# Stepped chest of drawers with a glazed cupboard

## Who it is for
Families who want one piece of bedroom furniture for clothes, bedding and a few things on show. Small children will pull at it and try to climb it.

## What it does
- Its top falls in three steps. Each step carries 15 kg.
- It has six drawers: four deep ones for 8 kg each and two shallow ones for 3 kg each.
- A cupboard under the lowest step has a glazed door and two shelves for 6 kg each.

## Targets in use
- Every drawer opens at least 200 mm, and a loaded one needs no more than 40 N.
- The door opens at least 120 degrees. It stays shut until it is pulled with 10 to 30 N.
- Gaps round the drawer fronts and the door are no wider than 3 mm. Nothing binds when the chest is full.
- The owner can move the shelves up and down, using the trade's 5 mm holes at 32 mm pitch.
- The glass breaks safely, and a new pane can be fitted without taking the door's frame apart.

## Limits
- Overall size, knobs included: 1,100 mm wide, 500 mm deep, 1,400 mm high.
- Empty mass: 90 kg at most, so that two people can carry it upstairs.

## Safety
- It stands by itself to ASTM F2057, with all drawers and the door open and 11 mm blocks under the rear feet. It must stay up in three separate cases: with its drawers loaded, with a 44 N pull at the top drawer, and with 267 N on the front of that drawer.
- A wall restraint is supplied as well.

## Surroundings and volume
- Heated bedrooms, 30 to 70% relative humidity. Painted finish.
- 20 a year, built to order.

---

## What decides the design

The hardest case is a child on the top drawer. With 245 mm of travel, the drawer's front stands 247 mm ahead of the front toes. The 11 mm blocks lean the chest and add about 38 mm at that height, so 267 N × 0.285 m = 76 N m tries to tip it. Loaded drawers ask for less: 380 N × 0.08 m = 30 N m.

## Steps made from drawers

Each step is 129 mm high: a 111 mm drawer opening and an 18 mm panel. A small drawer fills the highest step, and a shallow one runs under the middle top. Below them, three deep drawers stand beside the cupboard, and a full-width drawer lies under both. The stack comes to 1,254 mm.

| Choice | Alternative | Why it loses |
|---|---|---|
| Deep drawers hung from their sides | Rails between them | Two 18 mm rails take 36 mm of drawer height |
| Ball slides | Wooden runners | A loaded deep drawer weighs about 125 N; at a friction of 0.3 to 0.4 it needs 38 to 50 N |
| Travel of 245 mm | Full 350 mm | The child's lever grows to 0.39 m: 104 N m |
| Plywood sides | Solid boards | A 428 mm board that moves 0.7% shifts 3 mm in depth, so the drawer fronts don't stay flush |
| Butt hinges | 35 mm cup hinges | Only 30 mm of frame is left beside the pane |

## Staying upright without the wall

I estimate that the finished chest, with everything open, resists tipping with 87 N m. With its front toes 57 mm behind the case's front and no bar, it would have 11 N m. Toes at the case's front add 80 kg × 9.81 × 0.057 m = 45 N m. They cost the feet their front taper; the rear feet are the same piece, turned round. A steel bar of 820 × 25 × 50 mm adds the rest: 8 kg × 9.81 × 0.40 m = 31 N m.

Two other ways fail. With the toes set back, the child asks for 93 N m, and the bar which that takes, 82 N m / (9.81 × 0.34 m) = 25 kg, brings the chest to about 105 kg. Using the full 500 mm of depth in place of the bar moves the centre of mass back about 22 mm, worth 17 N m: 11 + 45 + 17 = 73 N m, less than the child's 76.

The bar stands on the bottom panel, 1 mm from the back and 33 mm behind the bottom drawer's box. This is why that box is 350 mm long: a 400 mm box would run into it. The other five boxes have the same length, so all six take the same slides. Two M8 bolts from below hold it, set in permanent thread-locking compound. It stays in when the chest is carried: without it 56 N m is left, and a child can tip the chest.

## Drawers that can be set even

The slides are rated at 34 kg a pair. The heaviest drawer, loaded, is about 15 kg. The child's 267 N puts 27 kg on the open top drawer, all at its front, and a rating for a spread load doesn't cover that. Whether the slides and their screws hold it is still to be worked out. The boxes are 12 mm plywood with 6 mm tongues, and have 6 mm bottoms in grooves. Two box heights, 86 and 150 mm, serve all six drawers.

Each front is screwed on from inside through 7 mm holes. A 4 mm screw can shift 1.5 mm each way there, which sets the 2 mm gaps. A heavy load could make the front slip as far and open a gap to 3.5 mm. So once it is set, two more screws pin it through 4.4 mm holes in the box, which leave 0.2 mm each way. Their pilots are drilled through those holes only then. Slots in the cabinet rails move each drawer 2 mm in or out.

The wide drawer is 930 mm across but only 350 mm long, with knobs 330 mm from its centre. Pulling one knob twists it, so a channel under its floor runs on a waxed centre guide with 0.5 mm of play a side.

## A case carried inside its corners

The partition stands on the deck, which spans 956 mm. As a simply supported panel with a modulus of 8 GPa, the deck would sag 3.7 mm under 400 N from the partition, more than the 2 mm gap below it. The 6 mm back is therefore glued and nailed to the deck, the partition and every other panel it crosses.

The feet's centres lie 70 mm inside those of the side panels, so the load bows the bottom upward. The back stiffens its rear edge, and a 32 × 44 mm maple rail stiffens it behind the front feet. I estimate a rise of 0.6 to 0.9 mm.

The middle subtop carries the step side near its middle. At that groove 12 mm of thickness is left: 53 N m over 404 × 12² / 6 mm³ gives 5.5 MPa.

## The glazed door

The maple frame is 21 mm thick and 38 mm wide, with mortise and tenon corners. A toughened 4 mm pane lies in a rebate, with clear silicone round its edge and nailed beads behind it. Pull the beads, cut the silicone, and the pane comes out. A 2 kg magnet holds the door: 19.6 N × 285 / 281 mm = 20 N at the knob.

The door has no stay, so it hangs on the right, with its catch on the partition. Hung on the left and opened well past 90 degrees, it would block the deep drawers. Folded right back, its pane would stop about 2 mm from their knobs, and a drawer pulled then would drive a knob into the glass. On the right it turns clear of every drawer, until its stile meets the corner of the case.

## Materials and processes at 20 a year

Moulds and special cutters can't pay at this volume, so every shape comes from stock sheet, stock sections and standard tools.

| Pieces | Material | Process | What it asks of the shape |
|---|---|---|---|
| Case panels, back, shelves | Plywood, 18 mm; back 6 mm | CNC router, panel saw | 6 mm housings; 5 mm radius in the back's inside corners |
| Lippings, opening and glazing beads, base rail, catch block | Maple | Planed, routed and sawn | One section along the length, but for the hinge recesses |
| Tops | MDF, 18 mm | Router | A 3 mm step and a 5 mm round |
| Drawer fronts | MDF, 15 mm | Router | A border 10 mm wide, 2 mm deep |
| Drawer boxes | Plywood, 12 and 6 mm | Router, panel saw | Straight grooves and tongues |
| Door frame | Maple | Router | Mortises open at the ends |
| Feet | Maple | Sawn, tapers milled | Flat tapers |
| Knobs | Maple | Lathe | A neck with 3 mm coves |
| Guide and channel | Maple | Sawn; groove routed | A groove that runs right through |
| Counterweight | Mild steel | Sawn, drilled, tapped | Stock flat bar |

MDF gives a moulded edge without grain or voids, but it must be sealed before painting. Slides, hinges, catch, pane, shelf supports, straps and fasteners are bought.

## Order of assembly

1. Glue the partition, step side and all level panels but the bottom together, then close them with the outer sides and the bottom.
2. Glue on the lippings and the bead round the door's opening. Fix the back, catch block and base rail, and spray the case.
3. Screw on the feet and tops. Pass the bar in from the front and bolt it for good, then fit the guide and cabinet rails.
4. Fit the shelf supports, tilt the shelves in, and add the straps and the catch.
5. Hang the finished door on its loose pins.
6. Slide in the drawers and set their fronts. Press the slides' latches to take each drawer out again, drill for the last two screws of its front, drive them and slide it back.

## Check against the brief

| Target | Verdict |
|---|---|
| 1,100 × 500 × 1,400 mm | Met: 1,002 × 457 × 1,254 mm with knobs and straps |
| 90 kg empty | To be tested: an estimated 80 kg + 8 kg for the bar = 88 kg |
| Loaded drawers, F2057 | To be tested: 30 against an estimated 87 N m |
| 44 N pull | To be tested: 87 N m / 1.16 m = 75 N |
| 267 N on the top drawer | To be tested: 87 N m / 0.285 m = 305 N, once the slides' strength has been worked out |
| Wall restraint | Met: two straps |
| Drawers open 200 mm | Met: 245 mm, all six |
| 40 N to open | To be tested; the slides' detents decide it |
| Loads on drawers, shelves and tops | To be tested on a whole chest |
| Door opens 120 degrees | Met: 204 degrees |
| Door releases at 10 to 30 N | To be tested: 20 N from the catch's rating |
| Gaps up to 3 mm | Met when set: 2 mm, or 2.2 mm if a front shifts on its screws. Movement between 30 and 70% humidity isn't worked out yet |
| Nothing binds when full | To be tested, also at 70% humidity, when the fronts and the door swell |
| Movable shelves | Met: three heights at 32 mm pitch |
| Safe, replaceable glass | Met |

Two weak spots remain. The top drawer's slides aren't yet shown to carry the child. The margin on the child's load is only about 14%, and 88 kg is only an estimate. So there is no release before the slides are settled and a finished chest has been weighed at 90 kg or less and has passed the three tipping tests.

design.py (build123d, millimetres) builds the pieces and their assembly, and ends with product, the parts list, where each made piece names the folder of its shop programs. Its other words: bodies: what moves as one, the first standing still; joins: how the copies of a body hold; joints: a tree, each at 0 in the pose drawn; holds_by: the pair that keeps a setting, or hand, or load; flexible: thin and springy; stops: copies that meet at the end of a range; order: each copy with the way it comes from, and how far; show: about six seconds of the product at work; carries: the load of its use; yearly: how many are made in a year; spec: the ratings, loads, sizes and flows of such a product; turn: leaves its place by turning. Part 1 of 2:

FILE: design.py
"""Stepped dresser: six drawers on ball slides and a glazed cupboard, in a painted plywood case."""
import math
from collections import namedtuple

from build123d import *

# Outside edges are drawn sharp; they are eased by sanding before they are painted

# Case. x runs from the left side, y from the front of the case, z from the floor.
T = 18  # case panels, tops and shelves
W, D = 992, 428
STEP_W, STEP_H = 330, 129
FOOT_H = 80
WIDE_H = 233  # opening of the bottom drawer
DEEP_PITCH = 203  # of the three deep drawers
GAP = 2  # round the fronts and the door
X_MID = W - STEP_W
X_HIGH = X_MID - STEP_W
Z_BOTTOM = FOOT_H + T
Z_DECK = Z_BOTTOM + WIDE_H + T
DOOR_BAY_H = 3 * DEEP_PITCH + GAP
Z_LOW = Z_DECK + DOOR_BAY_H + T
Z_MID = Z_LOW + STEP_H
Z_HIGH = Z_MID + STEP_H
LIP = 18  # depth of the solid lippings on the plywood edges
DADO, FIT = 6, 0.2  # depth of the housings and their room for glue
BACK_T, BACK_LAP, BACK_PLAY, NAIL_PITCH = 6, 12, 0.5, 250  # back and its rebate
Y_BACK = D - BACK_T
CORNER_R = 5  # inside corners of routed outlines
UPRIGHTS = {  # left face, foot, head
    "Left side": (0, FOOT_H, Z_HIGH),
    "Step side": (X_HIGH - T, Z_MID - DADO, Z_HIGH),
    "Partition": (X_MID - T, Z_DECK - DADO, Z_MID),
    "Right side": (W - T, FOOT_H, Z_LOW)}
LEVELS = {  # clear span from, to, upper face
    "Bottom": (T, W - T, Z_BOTTOM),
    "Deck": (T, W - T, Z_DECK),
    "Divider": (T, X_MID - T, Z_LOW),
    "Low subtop": (X_MID, W - T, Z_LOW),
    "Middle subtop": (T, X_MID - T, Z_MID),
    "High subtop": (T, X_HIGH - T, Z_HIGH)}

# Tops and base
OVERHANG = 5
TOP_BORDER, TOP_STEP, TOP_R = 12, 3, 5  # edge moulding: a step and a rounded nose
TOP_SCREW_X, TOP_SCREW_Y = (65, 265), (70, 360)  # from the left end of a step
FOOT_W, FOOT_TOE, FOOT_TAPER_H = 66, 34, 48
FOOT_X, FOOT_Y, REAR_FOOT_Y = 79, FOOT_W / 2, D - 74  # centres of the feet; the front toes stand at the case's front
FOOT_SCREW, FOOT_SCREW_IN = 13, 7  # two screws, this far each way from a point behind the foot's centre, to clear the lipping
FEET = [(x, y, way) for y, way in ((FOOT_Y, 1), (REAR_FOOT_Y, -1)) for x in (FOOT_X, W - FOOT_X)]  # the rear feet are turned round
BASE_T, BASE_H, BASE_PITCH = 32, 44, 240  # rail behind the front feet, which keeps the bottom straight, and its screws
BASE_L, BASE_Y = W - 2 * FOOT_X + FOOT_W, FOOT_Y + (FOOT_W + BASE_T) / 2 + 1
WEIGHT_L, WEIGHT_T, WEIGHT_H = 820, 25, 50
WEIGHT_Y = Y_BACK - WEIGHT_T / 2 - 1
BOLT, BOLT_L, BOLT_X, BOLT_CLEAR = 8, 35, 300, 9  # two bolts from below, this far from the middle
TAP_DRILL, TAP_DEEP, TAP_DRILL_DEEP = 6.8, 20, 25
WASHER_D, WASHER_T = 24, 2  # ISO 7093 M8

# Drawers
Drawer = namedtuple("Drawer", "w h side_h knobs")  # opening, height of the box, number of knobs
KNOB_INSET = X_HIGH / 2 - T  # from the end of an opening
LOW_BOX, HIGH_BOX = 86, 150
SMALL = Drawer(X_HIGH - 2 * T, STEP_H - T, LOW_BOX, 1)
SHALLOW = Drawer(X_MID - 2 * T, STEP_H - T, LOW_BOX, 2)
DEEP = Drawer(X_MID - 2 * T, DEEP_PITCH + GAP, HIGH_BOX, 2)
WIDE = Drawer(W - 2 * T, WIDE_H, HIGH_BOX, 2)
DRAWERS = [(SMALL, Z_MID), (SHALLOW, Z_LOW), *[(DEEP, Z_DECK + k * DEEP_PITCH) for k in (2, 1, 0)], (WIDE, Z_BOTTOM)]
FRONT_T, BORDER, FIELD = 15, 10, 2  # each front has a raised field inside a border
Y_BOX = FRONT_T - FIELD  # back of the fronts
BOX_T, BOX_L, BOX_Z = 12, 350, 10  # boards of a box, its length, its height over the opening's floor
BOX_INSIDE = BOX_L - 2 * BOX_T
TONGUE = BOX_T / 2  # of a box's front and back, in dadoes of its sides
FIXING_INSET, FIXING_Z = 50, 45  # screws that hold a front to its box, from the box's side and foot
FITTED_Z = 70  # two more above them, in close-fitting holes, which pin the front once it is set
SETTING_HOLE = 7  # in the box's front: wide, so that the drawer front is set to even gaps before it is screwed tight
SLIDE_SET = 2  # the slides start this far behind the fronts
FLOOR_T, FLOOR_Z, FLOOR_PLAY = 6, 10, 0.5  # drawer bottom
# A waxed centre guide, in a channel under the wide drawer, keeps it square when one knob is pulled
GUIDE_W, GUIDE_H, GUIDE_L, GUIDE_Y, GUIDE_PITCH, GUIDE_PLAY = 20, 8, 340, 20, 120, 0.5
CHANNEL_W, CHANNEL_H = 40, BOX_Z + FLOOR_Z - GAP

# Knobs
Knob = namedtuple("Knob", "head base neck base_h under_h rim_h length edge_r cove_r screw pilot")
DRAWER_KNOB = Knob(35, 35, 18, 4, 12, 19, 22, 3, 3, 4, 18.5)
DOOR_KNOB = Knob(24, 14, 11, 3, 12, 18.5, 22, 2.5, 3, 3, 14.5)

# Door
BEAD_T, PROUD = 5, 4  # bead round the opening; it and the door stand proud of the case
DOOR_T, FRAME = 21, 38
DOOR_BAY_W = STEP_W - T
DOOR_W, DOOR_H = DOOR_BAY_W - 2 * (BEAD_T + GAP), DOOR_BAY_H - 2 * (BEAD_T + GAP)
DOOR_X, DOOR_Z = X_MID + DOOR_BAY_W / 2, Z_DECK + DOOR_BAY_H / 2
Y_DOOR_BACK = DOOR_T - PROUD
SIGHT_W, SIGHT_H = DOOR_W - 2 * FRAME, DOOR_H - 2 * FRAME
TENON_T, TENON_L = DOOR_T / 3, 21
REBATE, GLASS_T, GLASS_PLAY = 8, 4, 1.5
GLAZING_T = DOOR_T - TENON_T - GLASS_T
LONG_GLAZING, SHORT_GLAZING = SIGHT_H + 2 * REBATE, SIGHT_W
GLAZING_NAIL_PITCH, NAIL_PILOT_D, NAIL_PILOT = 150, 1, 9  # the nails miss the knob's screw
SWIRL_PITCH, SWIRL_W, SWIRL_DEEP, SWIRL_R = 12, 4, 0.6, 48  # the rolled pattern: flutes that wind round whorls
WHORLS = [(-40, 195, 100), (40, 115, -100), (-40, 40, -100), (40, -35, 100), (-40, -115, 100), (35, -195, -100)]  # x, z, twist
HINGE_ZS = (-181, 181)  # from the middle of the door
HINGE_Y = -PROUD - 3  # the pin, clear of the door's face so that it can be drawn out
DOOR_RECESS = 1
DOOR_SWING = 203.8  # its hinge stile then meets the corner of the case
BLOCK_T, BLOCK_W, BLOCK_L, CATCH_Z = 15, 18, 70, 60  # block that carries the catch

# Shelves
SHELVES = {"Lower shelf": (55, Z_DECK + 195), "Upper shelf": (85, Z_DECK + 365)}  # front edge, underside
SHELF_PLAY = 1  # at each end and at the back
NOTCH, NOTCH_R = 2, 3  # pockets under the shelves, which trap the supports and keep the shelves from sliding
PIN_INSET, PIN_REAR, PIN_PITCH = 20, 380, 32  # supports: behind a shelf's front edge, rear row, pitch of the holes

# Wood screws: clearance and pilot drills, and length and pilot depth at each place
CLEAR, PILOT = {3: 3.3, 3.5: 4.2, 4: 4.4, 5: 5.5}, {3: 2.1, 3.5: 2.5, 4: 2.8, 5: 3.5}
CASE_SCREW_L, CASE_PILOT = 16, 15
BOX_SCREW_L, BOX_PILOT = 10, 9
FRONT_SCREW_L, FRONT_PILOT = 22, 10.5
GUIDE_SCREW_L, GUIDE_PILOT = 20, 13
BASE_SCREW_L, BASE_PILOT = 40, 23
TOP_SCREW_L, TOP_PILOT = 30, 13
FOOT_SCREW_L, FOOT_PILOT = 60, 43
HINGE_SCREW, HINGE_SCREW_L, HINGE_PILOT = 3.5, 16, 15.5
STRIKE_SCREW_L, STRIKE_PILOT = 12, 11
CATCH_SCREW_L, CATCH_PILOT = 30, 12.5
STRAP_SCREW_L, STRAP_PILOT = 35, 27.5
KNOB_SCREW_L, DOOR_KNOB_SCREW_L = 45, 35
LOW_HEAD, WASHER_HEAD, PAN_HEAD = (8, 1.8), (12, 2.6), (5.6, 2.2)  # across and high: on the slides, in the drawers, on the catch

# Bought: two-rail ball slide 35 x 350 with a hold-in detent and a release latch
SLIDE_H, SLIDE_L, SLIDE_T, SLIDE_BALL, SLIDE_DH, SLIDE_HOLE, SLIDE_TRAVEL = 35, 350, 1.2, 4, 26.6, 4.3, 245
SLIDE_DEEP = 13  # between case and box; the slide takes 12.7 to 13.5
SLIDE_CX, SLIDE_DX = (37, 165, 325), (35, 131, 323)  # screws of the cabinet rail and the drawer rail
SLIDE_SLOT = 4  # the cabinet rail shifts so far on its screws, to set the front flush with the case
TAB_X, TAB_W, TAB_H = 12, 4, 9.5  # two ramps, beside the line of the screws, whose backs stop the latch
LATCH_L, LATCH_W, LATCH_T, LATCH_LIFT, LATCH_ROOT, LATCH_HEAD_L, LATCH_HEAD_W = 100, 8, 0.8, 4, 10, 6, 20
# Bought: loose-pin butt hinge 50 x 40, with pin and tip set for a door hung on the right
HINGE_L, HINGE_W, HINGE_T, HINGE_K, HINGE_PIN, HINGE_TIP, HINGE_HOLE, HINGE_SINK = 50, 40, 1.2, 5.5, 3, 1.6, 3.6, 6.6
HINGE_HOLES = [(13, -17), (13, 17)]  # from the pin, along the pin
BEAD_RECESS = HINGE_K - GAP - DOOR_RECESS
LIPPING_PILOT = HINGE_PILOT - BEAD_T + BEAD_RECESS
HINGE_X = W - T - BEAD_T + BEAD_RECESS - HINGE_K / 2
# Bought: magnetic catch 32 x 13 and its strike plate
CATCH_L, CATCH_W, CATCH_H, CATCH_BODY, CATCH_EAR, CATCH_HX, CATCH_PROUD, CATCH_POLE = 32, 13, 13, 15, 3, 24, 0.8, 9
STRIKE_L, STRIKE_W, STRIKE_T, STRIKE_HX, STRIKE_HOLE = 30, 12, 1.2, 21, 3.4
CATCH_SLOT_Y = (CATCH_W + CATCH_PROUD) / 2
# Bought: anti-tip straps, screwed through the back into the subtops
STRAP_L, STRAP_W, STRAP_T, STRAP_END_T = 200, 25, 1.5, 2.5
STRAPS = {"High subtop": X_HIGH / 2, "Middle subtop": X_HIGH + STEP_W / 2}
# Bought: shelf support with plate, 5 mm pin, 10 x 12
PIN_D, PIN_IN, PIN_W, PIN_OUT, PIN_H, PIN_T, PIN_UP = 5, 8, 10, 12, 12, 2, 4.5
PIN_DEEP = PIN_IN + 2
NOTCH_L, NOTCH_W = PIN_OUT + FIT, PIN_W + 2 * NOTCH_R + FIT

BOTH = (-1, 1)
ON_BASE = (Align.CENTER, Align.CENTER, Align.MIN)


# Features that many pieces share

def recess(plane, depth, *rectangles):
    """Cuts rectangles (u0, v0, u1, v1) from a plane, along its normal."""
    with BuildSketch(plane) as sketch:
        for u0, v0, u1, v1 in rectangles:
            with Locations((u0, v0)):
                Rectangle(u1 - u0, v1 - v0, align=Align.MIN)
    extrude(sketch.sketch, amount=depth, dir=plane.z_dir, mode=Mode.SUBTRACT)


def holes(points, along, d, depth):
    with Locations(*[Plane(point, z_dir=along) for point in points]):
        Cylinder(d / 2, depth, align=ON_BASE, mode=Mode.SUBTRACT)


def screw_holes(points, along, screw):
    """Countersunk clearance holes for wood screws that are driven this way."""
    with Locations(*[Plane(point, z_dir=-Vector(along)) for point in points]):
        CounterSinkHole(CLEAR[screw] / 2, screw, counter_sink_angle=90)


def band(middle, width):
    return middle - width / 2, middle + width / 2


def spread(start, end, pitch):
    count = math.ceil((end - start) / pitch)
    return [round(start + (k + 0.5) * (end - start) / count) for k in range(count)]


# Upright panels: origin at the lower front corner of the left face; side is 0 for that face and T for the other

def upright_dadoes(name, side):
    x, foot, _ = UPRIGHTS[name]
    return {level: band(top - T / 2 - foot, T + FIT) for level, (start, end, top) in LEVELS.items() if x + side in (start, end)}


def slide_z(drawer):
    return BOX_Z + drawer.side_h / 2


def slide_pilots(name, side):
    x, foot, _ = UPRIGHTS[name]
    return [(side, Y_BOX + SLIDE_SET + y - LIP, z + slide_z(drawer) - foot) for drawer, z in DRAWERS if x + side in (T, T + drawer.w) for y in SLIDE_CX]


def pin_rows(front):
    return front + PIN_INSET, PIN_REAR


def pin_holes(name, side):
    foot = UPRIGHTS[name][1]
    return [(side, y - LIP, z + NOTCH - PIN_UP + k * PIN_PITCH - foot) for front, z in SHELVES.values() for y in pin_rows(front) for k in (-1, 0, 1)]


def catch_pilots():
    foot = UPRIGHTS["Partition"][1]
    return [(T, Y_DOOR_BACK + STRIKE_T + CATCH_SLOT_Y - LIP, DOOR_Z + CATCH_Z + s * CATCH_HX / 2 - foot) for s in BOTH]


def upright_outline(name):
    """The inner uprights reach past the back only where they stand above a top."""
    _, foot, head = UPRIGHTS[name]
    height, full, short = head - foot, D - LIP, Y_BACK - LIP
    if foot == FOOT_H:
        return [(0, 0), (full, 0), (full, height), (0, height)]
    lip_z = height - STEP_H + T / 2
    return [(0, 0), (short, 0), (short, lip_z, CORNER_R), (full, lip_z), (full, height), (0, height)]


def profile(corners, plane=Plane.XY):
    """A sketch from corners (u, v) or (u, v, radius)."""
    with BuildSketch(plane) as sketch:
        Polygon(*[corner[:2] for corner in corners], align=None)
        for u, v, r in [corner for corner in corners if len(corner) == 3]:
            fillet(sketch.vertices().sort_by_distance((u, v, 0))[0], r)
    return sketch.sketch


def upright(name, inner):
    """A panel with its dadoes, the pilots for its slides, and the back's rebate in its inner face."""
    _, foot, head = UPRIGHTS[name]
    with BuildPart() as panel:
        extrude(profile(upright_outline(name), Plane.YZ), amount=T)
        for side, inward in ((0, 1), (T, -1)):
            for low, high in upright_dadoes(name, side).values():
                recess(Plane.YZ.offset(side), inward * DADO, (0, low, D, high))
            if pilots := slide_pilots(name, side):
                holes(pilots, (inward, 0, 0), PILOT[4], CASE_PILOT)
        recess(Plane.YZ.offset(inner), -BACK_LAP if inner else BACK_LAP, (Y_BACK - LIP, 0, D, head - foot))
    return panel.part


def make_left_side():
    return upright("Left side", T)


def make_step_side():
    return upright("Step side", 0)


def make_partition():
    with BuildPart() as panel:
        add(upright("Partition", 0))
        holes(pin_holes("Partition", T), (-1, 0, 0), PIN_D, PIN_DEEP)
        holes(catch_pilots(), (-1, 0, 0), PILOT[3], CATCH_PILOT)
    return panel.part


def make_right_side():
    with BuildPart() as panel:
        add(upright("Right side", 0))
        holes(pin_holes("Right side", 0), (1, 0, 0), PIN_D, PIN_DEEP)
    return panel.part


# Level panels: origin at the lower front left corner

def span(name):
    return LEVELS[name][1] - LEVELS[name][0]


def on_level(name, points, z):
    """Places in the case (x, y) as the panel has them."""
    return [(x - LEVELS[name][0] + DADO, y - LIP, z) for x, y in points]


def level_dado(name, upright_name):
    return band(UPRIGHTS[upright_name][0] + T / 2 - LEVELS[name][0] + DADO, T + FIT)


def top_screws(left):
    return [(left + x, y) for x in TOP_SCREW_X for y in TOP_SCREW_Y]


def foot_screws(feet):
    return [(x + s * FOOT_SCREW, y + s * FOOT_SCREW + way * FOOT_SCREW_IN) for x, y, way in feet for s in BOTH]


def strap_pilot(name):
    return on_level(name, [(STRAPS[name], Y_BACK)], T / 2)


def level(name, carries=None, under_top=None):
    with BuildPart() as panel:
        Box(span(name) + 2 * DADO, Y_BACK - LIP, T, align=Align.MIN)
        if carries:
            low, high = level_dado(name, carries)
            recess(Plane.XY.offset(T), -DADO, (low, 0, high, D))
        if under_top is not None:
            screw_holes(on_level(name, top_screws(under_top), 0), (0, 0, 1), 4)
        if name in STRAPS:
            holes(strap_pilot(name), (0, -1, 0), PILOT[4], STRAP_PILOT)
    return panel.part


def base_screws():
    return spread(-BASE_L / 2, BASE_L / 2, BASE_PITCH)


def guide_screws():
    return spread(0, GUIDE_L, GUIDE_PITCH)


def bottom_holes():
    """Places in the case of the base rail's screws, the centre guide's and the counterweight's bolts."""
    return ([(W / 2 + x, BASE_Y) for x in base_screws()], [(W / 2, GUIDE_Y + y) for y in guide_screws()],
            [(W / 2 + s * BOLT_X, WEIGHT_Y) for s in BOTH])


def make_bottom():
    base, guide, bolts = [on_level("Bottom", points, T) for points in bottom_holes()]
    with BuildPart() as panel:
        add(level("Bottom"))
        screw_holes(on_level("Bottom", foot_screws(FEET), T), (0, 0, -1), 5)
        screw_holes(base, (0, 0, -1), 4)
        holes(guide, (0, 0, -1), PILOT[4], GUIDE_PILOT)
        holes(bolts, (0, 0, -1), BOLT_CLEAR, T)
    return panel.part


def make_deck():
    return level("Deck", carries="Partition")


def make_divider():
    return level("Divider")


def make_low_subtop():
    return level("Low subtop", under_top=X_MID)


def make_middle_subtop():
    return level("Middle subtop", carries="Step side", under_top=X_HIGH)


def make_high_subtop():
    return level("High subtop", under_top=0)


def back_outline():
    inset = T - BACK_LAP + BACK_PLAY
    low, mid, high = [z - FOOT_H - BACK_PLAY for z in (Z_LOW, Z_MID, Z_HIGH)]
    return [(inset, 0), (W - inset, 0), (W - inset, low), (X_MID - inset, low, CORNER_R), (X_MID - inset, mid),
            (X_HIGH - inset, mid, CORNER_R), (X_HIGH - inset, high), (inset, high)]


def strap_holes():
    return [(x, 0, LEVELS[name][2] - T / 2 - FOOT_H) for name, x in STRAPS.items()]


def make_back():
    with BuildPart() as back:
        extrude(profile(back_outline(), Plane.XZ), amount=BACK_T)
        holes(strap_holes(), (0, -1, 0), CLEAR[4], BACK_T)
    return back.part


# Lippings: length along z from 0

def make_lipping(length):
    with BuildPart() as strip:
        Box(T, LIP, length, align=Align.MIN)
    return strip.part


def lipping_length(name):
    if name in LEVELS:
        return span(name)
    _, foot, head = UPRIGHTS[name]
    return head - foot - (0 if foot == FOOT_H else DADO)


def hinge_holes(x, y, z):
    """Screws of both hinges in the face at x, for a pin at y and the door's middle at z."""
    return [(x, y + out, z + hinge + along) for hinge in HINGE_ZS for out, along in HINGE_HOLES]


def lipping_pilots():
    return hinge_holes(0, HINGE_Y, DOOR_Z - FOOT_H)


def make_right_lipping():
    with BuildPart() as strip:
        add(make_lipping(lipping_length("Right side")))
        holes(lipping_pilots(), (1, 0, 0), PILOT[HINGE_SCREW], LIPPING_PILOT)
    return strip.part


# Tops: origin under the front left corner of the step that they cover

def top_pilots():
    return [(x, y, 0) for x, y in top_screws(0)]


def top(width, left_overhang):
    left, right = -left_overhang, width + OVERHANG
    with BuildPart() as board:
        with Locations((left, -OVERHANG, 0)):
            Box(right - left, D + OVERHANG, T - TOP_STEP, align=Align.MIN)
        rim = board.edges().group_by(Axis.Z)[-1]
        ends = rim.filter_by(Axis.Y).sort_by(Axis.X)
        fillet([rim.sort_by(Axis.Y)[0], *(ends if left_overhang else ends[1:])], TOP_R)
        field_left = left + TOP_BORDER if left_overhang else left
        with Locations((field_left, TOP_BORDER - OVERHANG, 0)):
            Box(right - TOP_BORDER - field_left, D + OVERHANG - TOP_BORDER, T, align=Align.MIN)
        holes(top_pilots(), (0, 0, 1), PILOT[4], TOP_PILOT)
    return board.part


def make_high_top():
    return top(X_HIGH, OVERHANG)


def make_step_top():
    return top(STEP_W, 0)


def foot_pilots():
    return [(x, y, FOOT_H) for x, y in foot_screws([(0, 0, 1)])]


def make_foot():
    with BuildPart() as foot:
        with BuildSketch():
            with Locations((0, (FOOT_TOE - FOOT_W) / 2)):  # the front face is straight
                Rectangle(FOOT_TOE, FOOT_TOE)
        with BuildSketch(Plane.XY.offset(FOOT_TAPER_H)):
            Rectangle(FOOT_W, FOOT_W)
        loft(ruled=True)
        extrude(foot.faces().sort_by(Axis.Z)[-1], amount=FOOT_H - FOOT_TAPER_H)
        holes(foot_pilots(), (0, 0, -1), PILOT[5], FOOT_PILOT)
    return foot.part


def base_pilots():
    return [(x, 0, BASE_H) for x in base_screws()]


def make_base_rail():
    with BuildPart() as rail:
        Box(BASE_L, BASE_T, BASE_H, align=ON_BASE)
        holes(base_pilots(), (0, 0, -1), PILOT[4], BASE_PILOT)
    return rail.part


def weight_holes():
    return [(s * BOLT_X, 0, 0) for s in BOTH]


def make_counterweight():
    with BuildPart() as bar:
        Box(WEIGHT_L, WEIGHT_T, WEIGHT_H, align=ON_BASE)
        holes(weight_holes(), (0, 0, 1), TAP_DRILL, TAP_DRILL_DEEP)
        holes(weight_holes(), (0, 0, 1), BOLT, TAP_DEEP)
    return bar.part


# Drawers: a front

def box_width(drawer):
    return drawer.w - 2 * SLIDE_DEEP


def groove_length(drawer):
    """From the floor of the groove in one side to that in the other."""
    return box_width(drawer) - 2 * (BOX_T - DADO)


def floor_groove():
    return band(FLOOR_Z + FLOOR_T / 2, FLOOR_T + FIT)

def knob_places(drawer, y=0):
    """From the middle of the box's foot, as are the places of the fixing screws."""
    across = [0] if drawer.knobs == 1 else [s * (drawer.w / 2 - KNOB_INSET) for s in BOTH]
    return [(x, y, drawer.h / 2 - BOX_Z) for x in across]


def fixing_places(drawer, y=0):
    return [(s * (box_width(drawer) / 2 - FIXING_INSET), y, FIXING_Z) for s in BOTH]


def fitted_places(drawer, y=0):
    return [(x, y, FITTED_Z) for x, _, _ in fixing_places(drawer)]


def screw_places(drawer, y=0):
    return fixing_places(drawer, y) + fitted_places(drawer, y)


def make_drawer_front(drawer):
    """Origin on the back face, level with the foot of the box."""
    w, h = drawer.w - 2 * GAP, drawer.h - 2 * GAP
    with BuildPart() as front:
        for inset, thickness in ((0, FRONT_T - FIELD), (BORDER, FRONT_T)):
            with BuildSketch(Plane.XZ):
                with Locations((0, drawer.h / 2 - BOX_Z)):
                    Rectangle(w - 2 * inset, h - 2 * inset)
            extrude(amount=thickness)
        holes(knob_places(drawer), (0, -1, 0), CLEAR[DRAWER_KNOB.screw], FRONT_T)
        holes(screw_places(drawer), (0, -1, 0), PILOT[4], FRONT_PILOT)  # the upper two are drilled through the box, once the front is set
    return front.part

def box_pilots(height):
    return [(0, SLIDE_SET + y, height / 2) for y in SLIDE_DX]


def side_dadoes():
    return [band(BOX_L / 2 + s * (BOX_INSIDE + TONGUE) / 2, TONGUE + FIT) for s in BOTH]


def make_drawer_side(height, hand):
    """Origin at the foot of the outer face, behind the front; hand is 1 for a left side and -1 for a right."""
    inner_face = Plane.YZ.offset(hand * BOX_T)
    with BuildPart() as side:
        with BuildSketch(Plane.YZ):
            Rectangle(BOX_L, height, align=Align.MIN)
        extrude(amount=hand * BOX_T)
        low, high = floor_groove()
        recess(inner_face, -hand * DADO, (0, low, BOX_L, high))
        recess(inner_face, -hand * DADO, *[(low, 0, high, height) for low, high in side_dadoes()])
        holes(box_pilots(height), (hand, 0, 0), PILOT[4], BOX_PILOT)
    return side.part


def end_rebates(drawer):
    return [band(s * (groove_length(drawer) - DADO) / 2, DADO) for s in BOTH]


def make_drawer_back(drawer):
    """Origin at the foot of the inner face, in the middle. A rebate in the outer face leaves a tongue at each end."""
    length = groove_length(drawer)
    with BuildPart() as back:
        Box(length, BOX_T, drawer.side_h, align=(Align.CENTER, Align.MIN, Align.MIN))
        low, high = floor_groove()
        recess(Plane.XZ, -DADO, (-length / 2, low, length / 2, high))
        recess(Plane.XZ.offset(-BOX_T), BOX_T - TONGUE, *[(left, 0, right, drawer.side_h) for left, right in end_rebates(drawer)])
    return back.part


def setting_holes(drawer):
    return knob_places(drawer) + fixing_places(drawer)


def make_box_front(drawer):
    with BuildPart() as board:
        add(make_drawer_back(drawer))
        holes(setting_holes(drawer), (0, 1, 0), SETTING_HOLE, BOX_T)
        holes(fitted_places(drawer), (0, 1, 0), CLEAR[4], BOX_T)
    return board.part


def make_drawer_bottom(drawer):
    with BuildPart() as floor:
        Box(groove_length(drawer) - 2 * FLOOR_PLAY, BOX_INSIDE + 2 * (DADO - FLOOR_PLAY), FLOOR_T, align=ON_BASE)
    return floor.part


def guide_holes():
    return [(0, y, GUIDE_H) for y in guide_screws()]


def make_centre_guide():
    with BuildPart() as strip:
        Box(GUIDE_W, GUIDE_L, GUIDE_H, align=(Align.CENTER, Align.MIN, Align.MIN))
        screw_holes(guide_holes(), (0, 0, -1), 4)
    return strip.part


def make_guide_channel():
    with BuildPart() as channel:
        Box(CHANNEL_W, BOX_INSIDE, CHANNEL_H, align=ON_BASE)
        Box(GUIDE_W + 2 * GUIDE_PLAY, BOX_INSIDE, GUIDE_H, align=ON_BASE, mode=Mode.SUBTRACT)
    return channel.part


def knob_profile(knob):
    """Half section: a base, a coved neck and a domed head. x is the radius, y the axis."""
    head, base, neck = knob.head / 2, knob.base / 2, knob.neck / 2
    dome_r = (head ** 2 + (knob.length - knob.rim_h) ** 2) / (2 * (knob.length - knob.rim_h))
    with BuildSketch() as section:
        with BuildLine():
            Polyline((0, knob.length), (0, 0), (base, 0), (base, knob.base_h), (neck, knob.base_h + 1),
                     (neck, knob.under_h - 1), (head, knob.under_h), (head, knob.rim_h))
            RadiusArc((head, knob.rim_h), (0, knob.length), -dome_r)
        make_face()
        fillet(section.vertices().filter_by(lambda v: abs(v.X - head) < 0.01 and v.Y > 1), knob.edge_r)
        fillet(section.vertices().filter_by(lambda v: abs(v.X - neck) < 0.01), knob.cove_r)
    return section.sketch


def make_knob(knob):
    with BuildPart() as turned:
        with BuildSketch(Plane.XZ):
            add(knob_profile(knob))
        revolve(axis=Axis.Z)
        holes([(0, 0, 0)], (0, 0, 1), PILOT[knob.screw], knob.pilot)
    return turned.part


# Door and its opening. Strips lie along z about their middle, with the outer edge at x = 0 and the front at y = 0

def make_bead(length):
    with BuildPart() as bead:
        with BuildSketch():
            with Locations((BEAD_T / 2, BEAD_T / 2)):
                Circle(BEAD_T / 2)
                Rectangle(BEAD_T, DOOR_T - BEAD_T / 2, align=(Align.CENTER, Align.MIN))
        extrude(amount=length / 2, both=True)
        for s in BOTH:
            split(bisect_by=Plane((0, 0, s * length / 2), z_dir=(1, 0, s)), keep=Keep.BOTTOM)  # mitres
    return bead.part


def hinge_recesses():
    return [band(z, HINGE_L + 2 * HINGE_TIP + FIT) for z in HINGE_ZS]


def make_hinge_bead():
    with BuildPart() as bead:
        add(make_bead(DOOR_BAY_H))
        recess(Plane.YZ.offset(BEAD_T), -BEAD_RECESS, *[(0, low, DOOR_T, high) for low, high in hinge_recesses()])
        holes(hinge_holes(BEAD_T, HINGE_Y + PROUD, 0), (-1, 0, 0), CLEAR[HINGE_SCREW], BEAD_T)
    return bead.part


def bead_nails(length):
    return [(REBATE, GLAZING_T / 2, z) for z in spread(-length / 2, length / 2, GLAZING_NAIL_PITCH)]


def frame_nails(length):
    return [(FRAME - REBATE, DOOR_T - y, z) for _, y, z in bead_nails(length)]


def stile():
    with BuildPart() as bar:
        Box(FRAME, DOOR_T, DOOR_H, align=(Align.MIN, Align.MIN, Align.CENTER))
        recess(Plane.YZ.offset(FRAME), -REBATE, (TENON_T, -DOOR_H / 2, DOOR_T, DOOR_H / 2))
        with BuildSketch(Plane.YZ.offset(FRAME)):  # open mortises
            with Locations(*[(DOOR_T / 2, s * DOOR_H / 2) for s in BOTH]):
                SlotCenterToCenter(2 * (FRAME - REBATE), TENON_T, rotation=90)
        extrude(amount=-REBATE - TENON_L, mode=Mode.SUBTRACT)
        holes(frame_nails(LONG_GLAZING), (-1, 0, 0), NAIL_PILOT_D, NAIL_PILOT)
    return bar.part


def stile_pilots():
    return hinge_holes(DOOR_RECESS, HINGE_Y + PROUD, 0)


def make_hinge_stile():
    with BuildPart() as bar:
        add(stile())
        recess(Plane.YZ, DOOR_RECESS, *[(0, low, DOOR_T, high) for low, high in hinge_recesses()])
        holes(stile_pilots(), (1, 0, 0), PILOT[HINGE_SCREW], HINGE_PILOT)
    return bar.part


def strike_pilots():
    return [(BLOCK_T + CATCH_H / 2 - BEAD_T - GAP, DOOR_T, s * STRIKE_HX / 2 + CATCH_Z) for s in BOTH]


def make_knob_stile():
    with BuildPart() as bar:
        add(stile())
        screw_holes([(FRAME / 2, DOOR_T, 0)], (0, -1, 0), DOOR_KNOB.screw)
        holes(strike_pilots(), (0, -1, 0), PILOT[3], STRIKE_PILOT)
    return bar.part


RAIL_END = SIGHT_W / 2 + REBATE + TENON_L - 0.5
CHEEK = TENON_T + FIT / 2


def make_door_rail():
    """Tenons with a long and a short shoulder, to fill the stiles' rebate."""
    with BuildPart() as bar:
        Box(FRAME, DOOR_T, 2 * RAIL_END, align=(Align.MIN, Align.MIN, Align.CENTER))
        recess(Plane.YZ.offset(FRAME), -REBATE, (TENON_T, -RAIL_END, DOOR_T, RAIL_END))
        for face, depth, shoulder in ((0, -CHEEK, SIGHT_W / 2), (-DOOR_T, CHEEK, SIGHT_W / 2 + REBATE)):
            recess(Plane.XZ.offset(face), depth, (0, shoulder, FRAME, RAIL_END), (0, -RAIL_END, FRAME, -shoulder))
        holes(frame_nails(SHORT_GLAZING), (-1, 0, 0), NAIL_PILOT_D, NAIL_PILOT)
    return bar.part


def make_glazing_bead(length):
    with BuildPart() as bead:
        Box(REBATE, GLAZING_T, length, align=(Align.MIN, Align.MIN, Align.CENTER))
        holes(bead_nails(length), (-1, 0, 0), NAIL_PILOT_D, REBATE)
    return bead.part


def block_holes():
    return [(0, CATCH_SLOT_Y - CATCH_PROUD, s * CATCH_HX / 2) for s in BOTH]


def make_catch_block():
    with BuildPart() as block:
        Box(BLOCK_T, BLOCK_W, BLOCK_L, align=(Align.MIN, Align.MIN, Align.CENTER))
        holes(block_holes(), (1, 0, 0), CLEAR[3], BLOCK_T)
    return block.part


def shelf_notches(name):
    front = SHELVES[name][0]
    return [(s * (DOOR_BAY_W / 2 - SHELF_PLAY), y - front) for s in BOTH for y in pin_rows(front)]


def make_shelf(name):
    with BuildPart() as shelf:
        Box(DOOR_BAY_W - 2 * SHELF_PLAY, Y_BACK - SHELF_PLAY - SHELVES[name][0], T, align=(Align.CENTER, Align.MIN, Align.MIN))
        with BuildSketch():
            with Locations(*shelf_notches(name)):
                RectangleRounded(2 * NOTCH_L, NOTCH_W, NOTCH_R)
        extrude(amount=NOTCH, mode=Mode.SUBTRACT)
    return shelf.part


# Bought parts

def swirled(x, z):
    for centre_x, centre_z, twist in WHORLS:
        arm = Vector(x - centre_x, z - centre_z)
        x, z, _ = Vector(centre_x, centre_z) + arm.rotate(Axis.Z, twist * math.exp(-(arm.length / SWIRL_R) ** 2))
    return x, z


def flute(z):
    with BuildPart() as cutter:
        with BuildSketch(Plane.XZ):
            with BuildLine():
                lower, upper = [Spline(*[swirled(SIGHT_W * (k / 24 - 0.5), edge) for k in range(25)]) for edge in band(z, SWIRL_W)]
                for end in (0, 1):
                    Line(lower @ end, upper @ end)
            make_face()
        extrude(amount=-SWIRL_DEEP)
    return cutter.part


def make_pane():
    with BuildPart() as pane:
        with BuildSketch(Plane.XZ):
            Rectangle(SIGHT_W + 2 * (REBATE - GLASS_PLAY), SIGHT_H + 2 * (REBATE - GLASS_PLAY))
        extrude(amount=-GLASS_T)
    return pane.part.cut(Compound([flute(z) for z in spread(-SIGHT_H / 2, SIGHT_H / 2, SWIRL_PITCH)]))


def slide_channel(height, web, lip, turned, back):
    low = min(web, lip)
    with BuildPart() as rail:
        with BuildSketch(Plane.YZ.offset(back)):
            with Locations((0, low)):
                Rectangle(height, abs(lip - web), align=(Align.CENTER, Align.MIN))
            with Locations((0, low + (SLIDE_T if web < lip else -SLIDE_T))):
                Rectangle(height - 2 * SLIDE_T - 2 * turned, abs(lip - web), align=(Align.CENTER, Align.MIN), mode=Mode.SUBTRACT)
            with Locations((0, (web + lip) / 2)):
                Rectangle(height - 2 * SLIDE_T, abs(lip - web) - 2 * SLIDE_T, mode=Mode.SUBTRACT)
        extrude(amount=-back)
        fillet(rail.edges().filter_by(Axis.X).group_by(Axis.Z)[0 if web < lip else -1], SLIDE_T)
    return rail.part


def ball_tracks(x):
    return Locations(*[Location((x, s * (SLIDE_H + SLIDE_DH - 2 * SLIDE_T) / 4, SLIDE_DEEP - 4.2), (0, 90, 0)) for s in BOTH])


def make_cabinet_rail():
    with BuildPart() as rail:
        add(slide_channel(SLIDE_H, 0, SLIDE_DEEP - 0.8, 1.5, -SLIDE_L))
        with ball_tracks(-SLIDE_L / 2):
            Cylinder(SLIDE_BALL / 2, SLIDE_L + 1, mode=Mode.SUBTRACT)
        with ball_tracks(-0.14 * SLIDE_L):
            Cylinder(SLIDE_BALL / 2, 0.25 * SLIDE_L)
        with Locations((-SLIDE_L + SLIDE_T / 2, 0, 0)):
            Box(SLIDE_T, SLIDE_H / 3, SLIDE_DEEP - 0.4, align=ON_BASE)  # stops the drawer shut
        with BuildSketch(*[Plane.XZ.offset(s * (LATCH_HEAD_W - TAB_W) / 2) for s in BOTH]):
            Polygon((0, SLIDE_T), (SLIDE_T - TAB_X, TAB_H), (-TAB_X, TAB_H), (-TAB_X, SLIDE_T), align=None)
        extrude(amount=TAB_W / 2, both=True)  # stop it open
        with BuildSketch():
            with Locations(*[(-x, 0) for x in SLIDE_CX]):
                SlotCenterToCenter(SLIDE_SLOT, SLIDE_HOLE)
        extrude(amount=SLIDE_T, mode=Mode.SUBTRACT)
    return rail.part


def make_drawer_rail():
    with BuildPart() as rail:
        add(slide_channel(SLIDE_DH, SLIDE_DEEP, SLIDE_DEEP - 6.8, 0, SLIDE_T - SLIDE_L))
        with ball_tracks(-SLIDE_L / 2):
            Cylinder(SLIDE_BALL / 2 + 0.05, SLIDE_L + 1, mode=Mode.SUBTRACT)
        holes([(-x, 0, SLIDE_DEEP) for x in SLIDE_DX], (0, 0, -1), SLIDE_HOLE, SLIDE_T)
    return rail.part


def make_slide_latch():
    """A leaf on the drawer rail, whose T-head rides up the ramps on the way in and meets their backs at full travel.
    The leaf then stands in front of the case, where a finger presses it flat to take the drawer out."""
    head, web = -TAB_X - SLIDE_TRAVEL, SLIDE_DEEP - SLIDE_T
    line = [(head, web - LATCH_LIFT), (head + LATCH_L, web), (head + LATCH_L + LATCH_ROOT, web)]
    with BuildPart() as latch:
        with BuildSketch(Plane.XZ):
            Polygon(*[(x, z - LATCH_T) for x, z in line], *reversed(line), align=None)
        extrude(amount=LATCH_W / 2, both=True)
        with Locations((head, 0, web - LATCH_LIFT)):
            Box(LATCH_HEAD_L, LATCH_HEAD_W, LATCH_T, align=(Align.MAX, Align.CENTER, Align.MAX))
    return latch.part


def hinge_leaf(side, knuckles):
    pitch = HINGE_L / 3
    with BuildPart() as leaf:
        with Locations((side * (HINGE_W + HINGE_K + 0.4) / 4, 0, 0)):
            Box((HINGE_W - HINGE_K - 0.4) / 2, HINGE_L, HINGE_T, align=ON_BASE)
        for k in knuckles:
            wide = pitch - 0.2 * (k == 0)  # play between the knuckles
            with Locations((side * (HINGE_K + 0.4) / 4, k * pitch, 0)):
                Box(HINGE_K / 2 + 0.2, wide, HINGE_T, align=ON_BASE)
            with Locations((0, k * pitch, HINGE_K / 2)):
                Cylinder(HINGE_K / 2, wide, rotation=(90, 0, 0))
        holes([(0, -HINGE_L / 2, HINGE_K / 2)], (0, 1, 0), HINGE_PIN + 0.1, HINGE_L)
        with Locations(*[(side * x, y, HINGE_T) for x, y in HINGE_HOLES]):
            CounterSinkHole(HINGE_HOLE / 2, HINGE_SINK / 2, counter_sink_angle=90)
    return leaf.part


def make_fixed_leaf():
    with BuildPart() as leaf:
        add(hinge_leaf(-1, BOTH))
        with Locations((0, -(HINGE_L + HINGE_TIP) / 2, HINGE_K / 2)):
            Cylinder(HINGE_K / 2, HINGE_TIP, rotation=(90, 0, 0))
    return leaf.part


def make_moving_leaf():
    return hinge_leaf(1, [0])


def make_hinge_pin():
    with BuildPart() as pin:
        with Locations(Plane((0, HINGE_L / 2, HINGE_K / 2), z_dir=(0, 1, 0))):
            Cylinder(HINGE_K / 2, HINGE_TIP, align=ON_BASE)
            Cylinder(HINGE_PIN / 2, HINGE_L - 4, align=(Align.CENTER, Align.CENTER, Align.MAX))
    return pin.part


def make_catch():
    with BuildPart() as catch:
        with Locations((0, CATCH_SLOT_Y, 0)):
            Box(CATCH_L, CATCH_W - CATCH_PROUD, CATCH_EAR, align=ON_BASE)
            fillet(catch.edges().filter_by(Axis.Z), 3)
            Box(CATCH_BODY, CATCH_W - CATCH_PROUD, CATCH_H, align=ON_BASE)
        with BuildSketch():
            with Locations(*[(s * CATCH_HX / 2, CATCH_SLOT_Y) for s in BOTH]):
                SlotOverall(6, 3.5, rotation=90)
        extrude(amount=CATCH_EAR, mode=Mode.SUBTRACT)
        with Locations(*[(0, CATCH_PROUD / 2, (CATCH_H + s * (CATCH_POLE - 1.5)) / 2) for s in BOTH]):
            Box(CATCH_BODY - 4, CATCH_PROUD, 1.5)  # the magnet's poles
    return catch.part


def make_catch_strike():
    with BuildPart() as strike:
        with Locations((0, -STRIKE_T / 2, CATCH_H / 2)):
            Box(STRIKE_L, STRIKE_T, STRIKE_W)
        fillet(strike.edges().filter_by(Axis.Y), 2)
        with Locations(*[Location((s * STRIKE_HX / 2, 0, CATCH_H / 2), (-90, 0, 0)) for s in BOTH]):
            CounterSinkHole(STRIKE_HOLE / 2, STRIKE_HOLE / 2 + 1, depth=STRIKE_T, counter_sink_angle=90)
    return strike.part


def make_shelf_pin():
    with BuildPart() as pin:
        with BuildSketch(Plane.YZ):
            with Locations((PIN_UP, 0)):
                Rectangle(PIN_T, PIN_OUT, align=(Align.MAX, Align.MIN))
                Rectangle(PIN_H, PIN_T, align=(Align.MAX, Align.MIN))
        extrude(amount=PIN_W / 2, both=True)
        Cylinder(PIN_D / 2, PIN_IN, align=(Align.CENTER, Align.CENTER, Align.MAX))
    return pin.part


def make_wall_strap():
    """Webbing between two steel ends; it hangs along -y from the hole of the end that is screwed to the case."""
    ends = [(0, 0, 0), (0, -STRAP_L, 0)]
    with BuildPart() as strap:
        with Locations((0, -STRAP_L / 2, 0)):
            Box(STRAP_W, STRAP_L, STRAP_T, align=ON_BASE)
        with Locations(*ends):
            Box(STRAP_W, STRAP_W, STRAP_END_T, align=ON_BASE)
        screw_holes([(x, y, STRAP_END_T) for x, y, _ in ends], (0, 0, -1), 4)
    return strap.part


def fastener(d, length, head, point=1.2):
    """A shank along -z, pointed over so many diameters, under the half section of its head."""
    with BuildPart() as part:
        with BuildSketch(Plane.XZ):
            Polygon((0, -length), (0.04 * d, -length), (d / 2, point * d - length), *head, align=None)
        revolve(axis=Axis.Z)
    return part.part


def make_wood_screw(d, length):
    return fastener(d, length, [(d / 2, -d / 2), (d, 0), (0, 0)])


def make_pan_screw(d, length, head):
    across, high = head
    return fastener(d, length, [(d / 2, 0), (across / 2, 0), (across / 2, high / 2), (0.6 * d, high), (0, high)], point=0.6)


def make_weight_bolt():
    """ISO 4017 M8: 13 across the flats, head 5.3 high."""
    with BuildPart() as bolt:
        with BuildSketch():
            RegularPolygon(13 / 2, 6, major_radius=False)
        extrude(amount=5.3)
        Cylinder(BOLT / 2, BOLT_L, align=(Align.CENTER, Align.CENTER, Align.MAX))
    return bolt.part


def make_weight_washer():
    with BuildPart() as washer:
        Cylinder(WASHER_D / 2, WASHER_T, align=ON_BASE)
        Hole((BOLT + 0.4) / 2)
    return washer.part


def make_back_nail():
    return fastener(1.4, 25, [(0.7, 0), (1.6, 0.2), (1.6, 0.6), (0, 0.6)])


def make_glazing_nail():
    return fastener(1.2, 20, [(0.6, -1.3), (0.9, -0.6), (0.9, 0), (0, 0)])


# Places

def facing(point, z_dir, x_dir=None):
    return Plane(point, x_dir=x_dir, z_dir=z_dir).location


def upright_place(name):
    return Pos(UPRIGHTS[name][0], LIP, UPRIGHTS[name][1])


def level_place(name):
    return Pos(LEVELS[name][0] - DADO, LIP, LEVELS[name][2] - T)


def lipping_place(name):
    if name in LEVELS:
        return Pos(LEVELS[name][0], 0, LEVELS[name][2]) * Rot(Y=90)
    return Pos(UPRIGHTS[name][0], 0, UPRIGHTS[name][2] - lipping_length(name))


def in_drawers(where, offsets):
    """Places in the drawers that meet a condition, from the middle of the box's foot behind the front."""
    return [Pos(T + drawer.w / 2, Y_BOX, z + BOX_Z) * place for drawer, z in DRAWERS if where(drawer) for place in offsets(drawer)]


def in_kind(kind, place=Location()):
    return in_drawers(lambda d: d == kind, lambda d: [place])


def side_places(height, hand):
    return in_drawers(lambda d: d.side_h == height, lambda d: [Pos(-hand * box_width(d) / 2, 0, 0)])


def floor_places(kind):
    return in_drawers(lambda d: d.w == kind.w, lambda d: [Pos(0, BOX_L / 2, FLOOR_Z)])


def through_fronts(places, y, way):
    return in_drawers(lambda d: True, lambda d: [facing(point, (0, way, 0)) for point in places(d, y)])


def round_door(width, height, y):
    """Places of the left, right, upper and lower strip of a frame about the door's middle."""
    return [Pos(DOOR_X, y, DOOR_Z) * Rot(Y=turn) * Pos(-size / 2, 0, 0) for turn, size in ((0, width), (180, width), (90, height), (-90, height))]

def at(places, part):
    return [place * part for place in places]


BOX_FRONT, BOX_BACK = Pos(0, BOX_T, 0) * Rot(Z=180), Pos(0, BOX_L - BOX_T, 0)
SLIDES = in_drawers(lambda d: True, lambda d: [facing((s * d.w / 2, SLIDE_SET, d.side_h / 2), (-s, 0, 0), (0, -1, 0)) for s in BOTH])
BASE_SCREWS, GUIDE_SCREWS, WEIGHT_BOLTS = bottom_holes()
BEADS = round_door(DOOR_BAY_W, DOOR_BAY_H, -PROUD)
DOOR_FRAME = round_door(DOOR_W, DOOR_H, -PROUD)
GLAZING = round_door(SIGHT_W + 2 * REBATE, SIGHT_H + 2 * REBATE, Y_DOOR_BACK - GLAZING_T)
GLAZING_NAILS = [place * facing(point, (1, 0, 0)) for place, length in zip(GLAZING, 2 * [LONG_GLAZING] + 2 * [SHORT_GLAZING])
                 for point in bead_nails(length)]
BACK_NAILS = [(x + T / 2 + (1 if x == 0 else -1) * (T - BACK_LAP) / 2, z) for x, foot, head in UPRIGHTS.values() for z in spread(foot, head, NAIL_PITCH)]
BACK_NAILS += [(x, z - T / 2) for start, end, z in LEVELS.values() for x in spread(start, end, NAIL_PITCH)]

WALL_STRAPS = [facing((x, D, FOOT_H + z), (0, 1, 0), (-1, 0, 0)) for x, _, z in strap_holes()]
FIXED_LEAVES = [facing((HINGE_X + HINGE_K / 2, HINGE_Y, DOOR_Z + z), (-1, 0, 0), (0, -1, 0)) for z in HINGE_ZS]
MOVING_LEAVES = [facing((HINGE_X - HINGE_K / 2, HINGE_Y, DOOR_Z + z), (1, 0, 0), (0, 1, 0)) for z in HINGE_ZS]
HINGE_HEAD = HINGE_T + HINGE_SCREW - HINGE_SINK / 2
CATCH = facing((X_MID + BLOCK_T, Y_DOOR_BACK + STRIKE_T, DOOR_Z + CATCH_Z), (1, 0, 0), (0, 0, -1))
STRIKE_HEAD = 3 - STRIKE_HOLE / 2 - 1
PINS = [facing((DOOR_X + s * DOOR_BAY_W / 2, y, z + NOTCH - PIN_UP), (-s, 0, 0), (0, -s, 0))
        for s in BOTH for front, z in SHELVES.values() for y in pin_rows(front)]

if __name__ == "__main__":
    assembly = Compound(children=[
        upright_place("Left side") * make_left_side(),  # Left side-1
        upright_place("Step side") * make_step_side(),  # Step side-1
        upright_place("Partition") * make_partition(),  # Partition-1
        upright_place("Right side") * make_right_side(),  # Right side-1
        level_place("Bottom") * make_bottom(),  # Bottom-1
        level_place("Deck") * make_deck(),  # Deck-1
        level_place("Divider") * make_divider(),  # Divider-1
        level_place("Low subtop") * make_low_subtop(),  # Low subtop-1
        level_place("Middle subtop") * make_middle_subtop(),  # Middle subtop-1
        level_place("High subtop") * make_high_subtop(),  # High subtop-1
        Pos(0, D, FOOT_H) * make_back(),  # Back-1
        *at([facing((x, D, z), (0, 1, 0)) for x, z in BACK_NAILS], make_back_nail()),  # Back nail
        *at(WALL_STRAPS, make_wall_strap()),  # Wall strap
        *at([place * Pos(0, 0, STRAP_END_T) for place in WALL_STRAPS], make_wood_screw(4, STRAP_SCREW_L)),  # Strap screw
        lipping_place("Left side") * make_lipping(lipping_length("Left side")),  # Left lipping-1
        lipping_place("Step side") * make_lipping(lipping_length("Step side")),  # Step lipping-1
        lipping_place("Partition") * make_lipping(lipping_length("Partition")),  # Partition lipping-1
        lipping_place("Right side") * make_right_lipping(),  # Right lipping-1
        *at(map(lipping_place, ("Bottom", "Deck")), make_lipping(span("Deck"))),  # Long lipping
        *at(map(lipping_place, ("Divider", "Middle subtop")), make_lipping(span("Divider"))),  # Middle lipping
        lipping_place("Low subtop") * make_lipping(span("Low subtop")),  # Low lipping-1
        lipping_place("High subtop") * make_lipping(span("High subtop")),  # High lipping-1
        Pos(0, 0, Z_HIGH) * make_high_top(),  # High top-1
        *at([Pos(X_HIGH, 0, Z_MID), Pos(X_MID, 0, Z_LOW)], make_step_top()),  # Step top
        *at([facing((x, y, z - T), (0, 0, -1)) for left, z in ((0, Z_HIGH), (X_HIGH, Z_MID), (X_MID, Z_LOW)) for x, y in top_screws(left)], make_wood_screw(4, TOP_SCREW_L)),  # Top screw
        *at([Pos(x, y, 0) * Rot(Z=90 * (1 - way)) for x, y, way in FEET], make_foot()),  # Foot
        *at([Pos(x, y, Z_BOTTOM) for x, y in foot_screws(FEET)], make_wood_screw(5, FOOT_SCREW_L)),  # Foot screw
        Pos(W / 2, BASE_Y, FOOT_H - BASE_H) * make_base_rail(),  # Base rail-1
        *at([Pos(x, y, Z_BOTTOM) for x, y in BASE_SCREWS], make_wood_screw(4, BASE_SCREW_L)),  # Base rail screw
        Pos(W / 2, WEIGHT_Y, Z_BOTTOM) * make_counterweight(),  # Counterweight-1
        *at([Pos(x, y, FOOT_H - WASHER_T) for x, y in WEIGHT_BOLTS], make_weight_washer()),  # Weight washer
        *at([facing((x, y, FOOT_H - WASHER_T), (0, 0, -1)) for x, y in WEIGHT_BOLTS], make_weight_bolt()),  # Weight bolt
        Pos(W / 2, GUIDE_Y, Z_BOTTOM) * make_centre_guide(),  # Centre guide-1
        *at([Pos(x, y, Z_BOTTOM + GUIDE_H) for x, y in GUIDE_SCREWS], make_wood_screw(4, GUIDE_SCREW_L)),  # Guide screw
        Pos(W / 2, Y_BOX + BOX_L / 2, Z_BOTTOM + GAP) * make_guide_channel(),  # Guide channel-1
        *at(in_kind(SMALL), make_drawer_front(SMALL)),  # Small drawer front
        *at(in_kind(SHALLOW), make_drawer_front(SHALLOW)),  # Shallow drawer front
        *at(in_kind(DEEP), make_drawer_front(DEEP)),  # Deep drawer front
        *at(in_kind(WIDE), make_drawer_front(WIDE)),  # Wide drawer front
        *at(in_kind(SMALL, BOX_FRONT), make_box_front(SMALL)),  # Small box front
        *at(in_kind(SHALLOW, BOX_FRONT), make_box_front(SHALLOW)),  # Shallow box front
        *at(in_kind(DEEP, BOX_FRONT), make_box_front(DEEP)),  # Deep box front
        *at(in_kind(WIDE, BOX_FRONT), make_box_front(WIDE)),  # Wide box front
        *at(side_places(LOW_BOX, 1), make_drawer_side(LOW_BOX, 1)),  # Low left drawer side
        *at(side_places(LOW_BOX, -1), make_drawer_side(LOW_BOX, -1)),  # Low right drawer side
        *at(side_places(HIGH_BOX, 1), make_drawer_side(HIGH_BOX, 1)),  # High left drawer side
        *at(side_places(HIGH_BOX, -1), make_drawer_side(HIGH_BOX, -1)),  # High right drawer side
        *at(in_kind(SMALL, BOX_BACK), make_drawer_back(SMALL)),  # Small drawer back
        *at(in_kind(SHALLOW, BOX_BACK), make_drawer_back(SHALLOW)),  # Shallow drawer back
        *at(in_kind(DEEP, BOX_BACK), make_drawer_back(DEEP)),  # Deep drawer back
        *at(in_kind(WIDE, BOX_BACK), make_drawer_back(WIDE)),  # Wide drawer back
        *at(floor_places(SMALL), make_drawer_bottom(SMALL)),  # Small drawer bottom
        *at(floor_places(DEEP), make_drawer_bottom(DEEP)),  # Middle drawer bottom
        *at(floor_places(WIDE), make_drawer_bottom(WIDE)),  # Wide drawer bottom
        *at(through_fronts(screw_places, BOX_T, 1), make_pan_screw(4, FRONT_SCREW_L, WASHER_HEAD)),  # Drawer front screw
        *at(through_fronts(knob_places, -FRONT_T, -1), make_knob(DRAWER_KNOB)),  # Drawer knob
        *at(through_fronts(knob_places, BOX_T, 1), make_pan_screw(DRAWER_KNOB.screw, KNOB_SCREW_L, WASHER_HEAD)),  # Drawer knob screw
        *at(SLIDES, make_cabinet_rail()),  # Cabinet rail
        *at(SLIDES, make_drawer_rail()),  # Drawer rail
        *at(SLIDES, make_slide_latch()),  # Slide latch
        *at([place * Pos(-x, 0, SLIDE_T) for place in SLIDES for x in SLIDE_CX], make_pan_screw(4, CASE_SCREW_L, LOW_HEAD)),  # Cabinet rail screw
        *at([place * facing((-x, 0, SLIDE_DEEP - SLIDE_T), (0, 0, -1)) for place in SLIDES for x in SLIDE_DX], make_pan_screw(4, BOX_SCREW_L, LOW_HEAD)),  # Drawer rail screw
        BEADS[1] * make_hinge_bead(),  # Hinge bead-1
        BEADS[0] * make_bead(DOOR_BAY_H),  # Side bead-1
        *at(BEADS[2:], make_bead(DOOR_BAY_W)),  # Cross bead
        DOOR_FRAME[1] * make_hinge_stile(),  # Hinge stile-1
        DOOR_FRAME[0] * make_knob_stile(),  # Knob stile-1
        *at(DOOR_FRAME[2:], make_door_rail()),  # Door rail
        Pos(DOOR_X, TENON_T - PROUD, DOOR_Z) * make_pane(),  # Pane-1
        *at(GLAZING[:2], make_glazing_bead(LONG_GLAZING)),  # Long glazing bead
        *at(GLAZING[2:], make_glazing_bead(SHORT_GLAZING)),  # Short glazing bead
        *at(GLAZING_NAILS, make_glazing_nail()),  # Glazing nail
        DOOR_FRAME[0] * facing((FRAME / 2, 0, 0), (0, -1, 0)) * make_knob(DOOR_KNOB),  # Door knob-1
        DOOR_FRAME[0] * facing((FRAME / 2, DOOR_T, 0), (0, 1, 0)) * make_wood_screw(DOOR_KNOB.screw, DOOR_KNOB_SCREW_L),  # Door knob screw-1
        *at(FIXED_LEAVES, make_fixed_leaf()),  # Fixed leaf
        *at(MOVING_LEAVES, make_moving_leaf()),  # Moving leaf
        *at(FIXED_LEAVES, make_hinge_pin()),  # Hinge pin
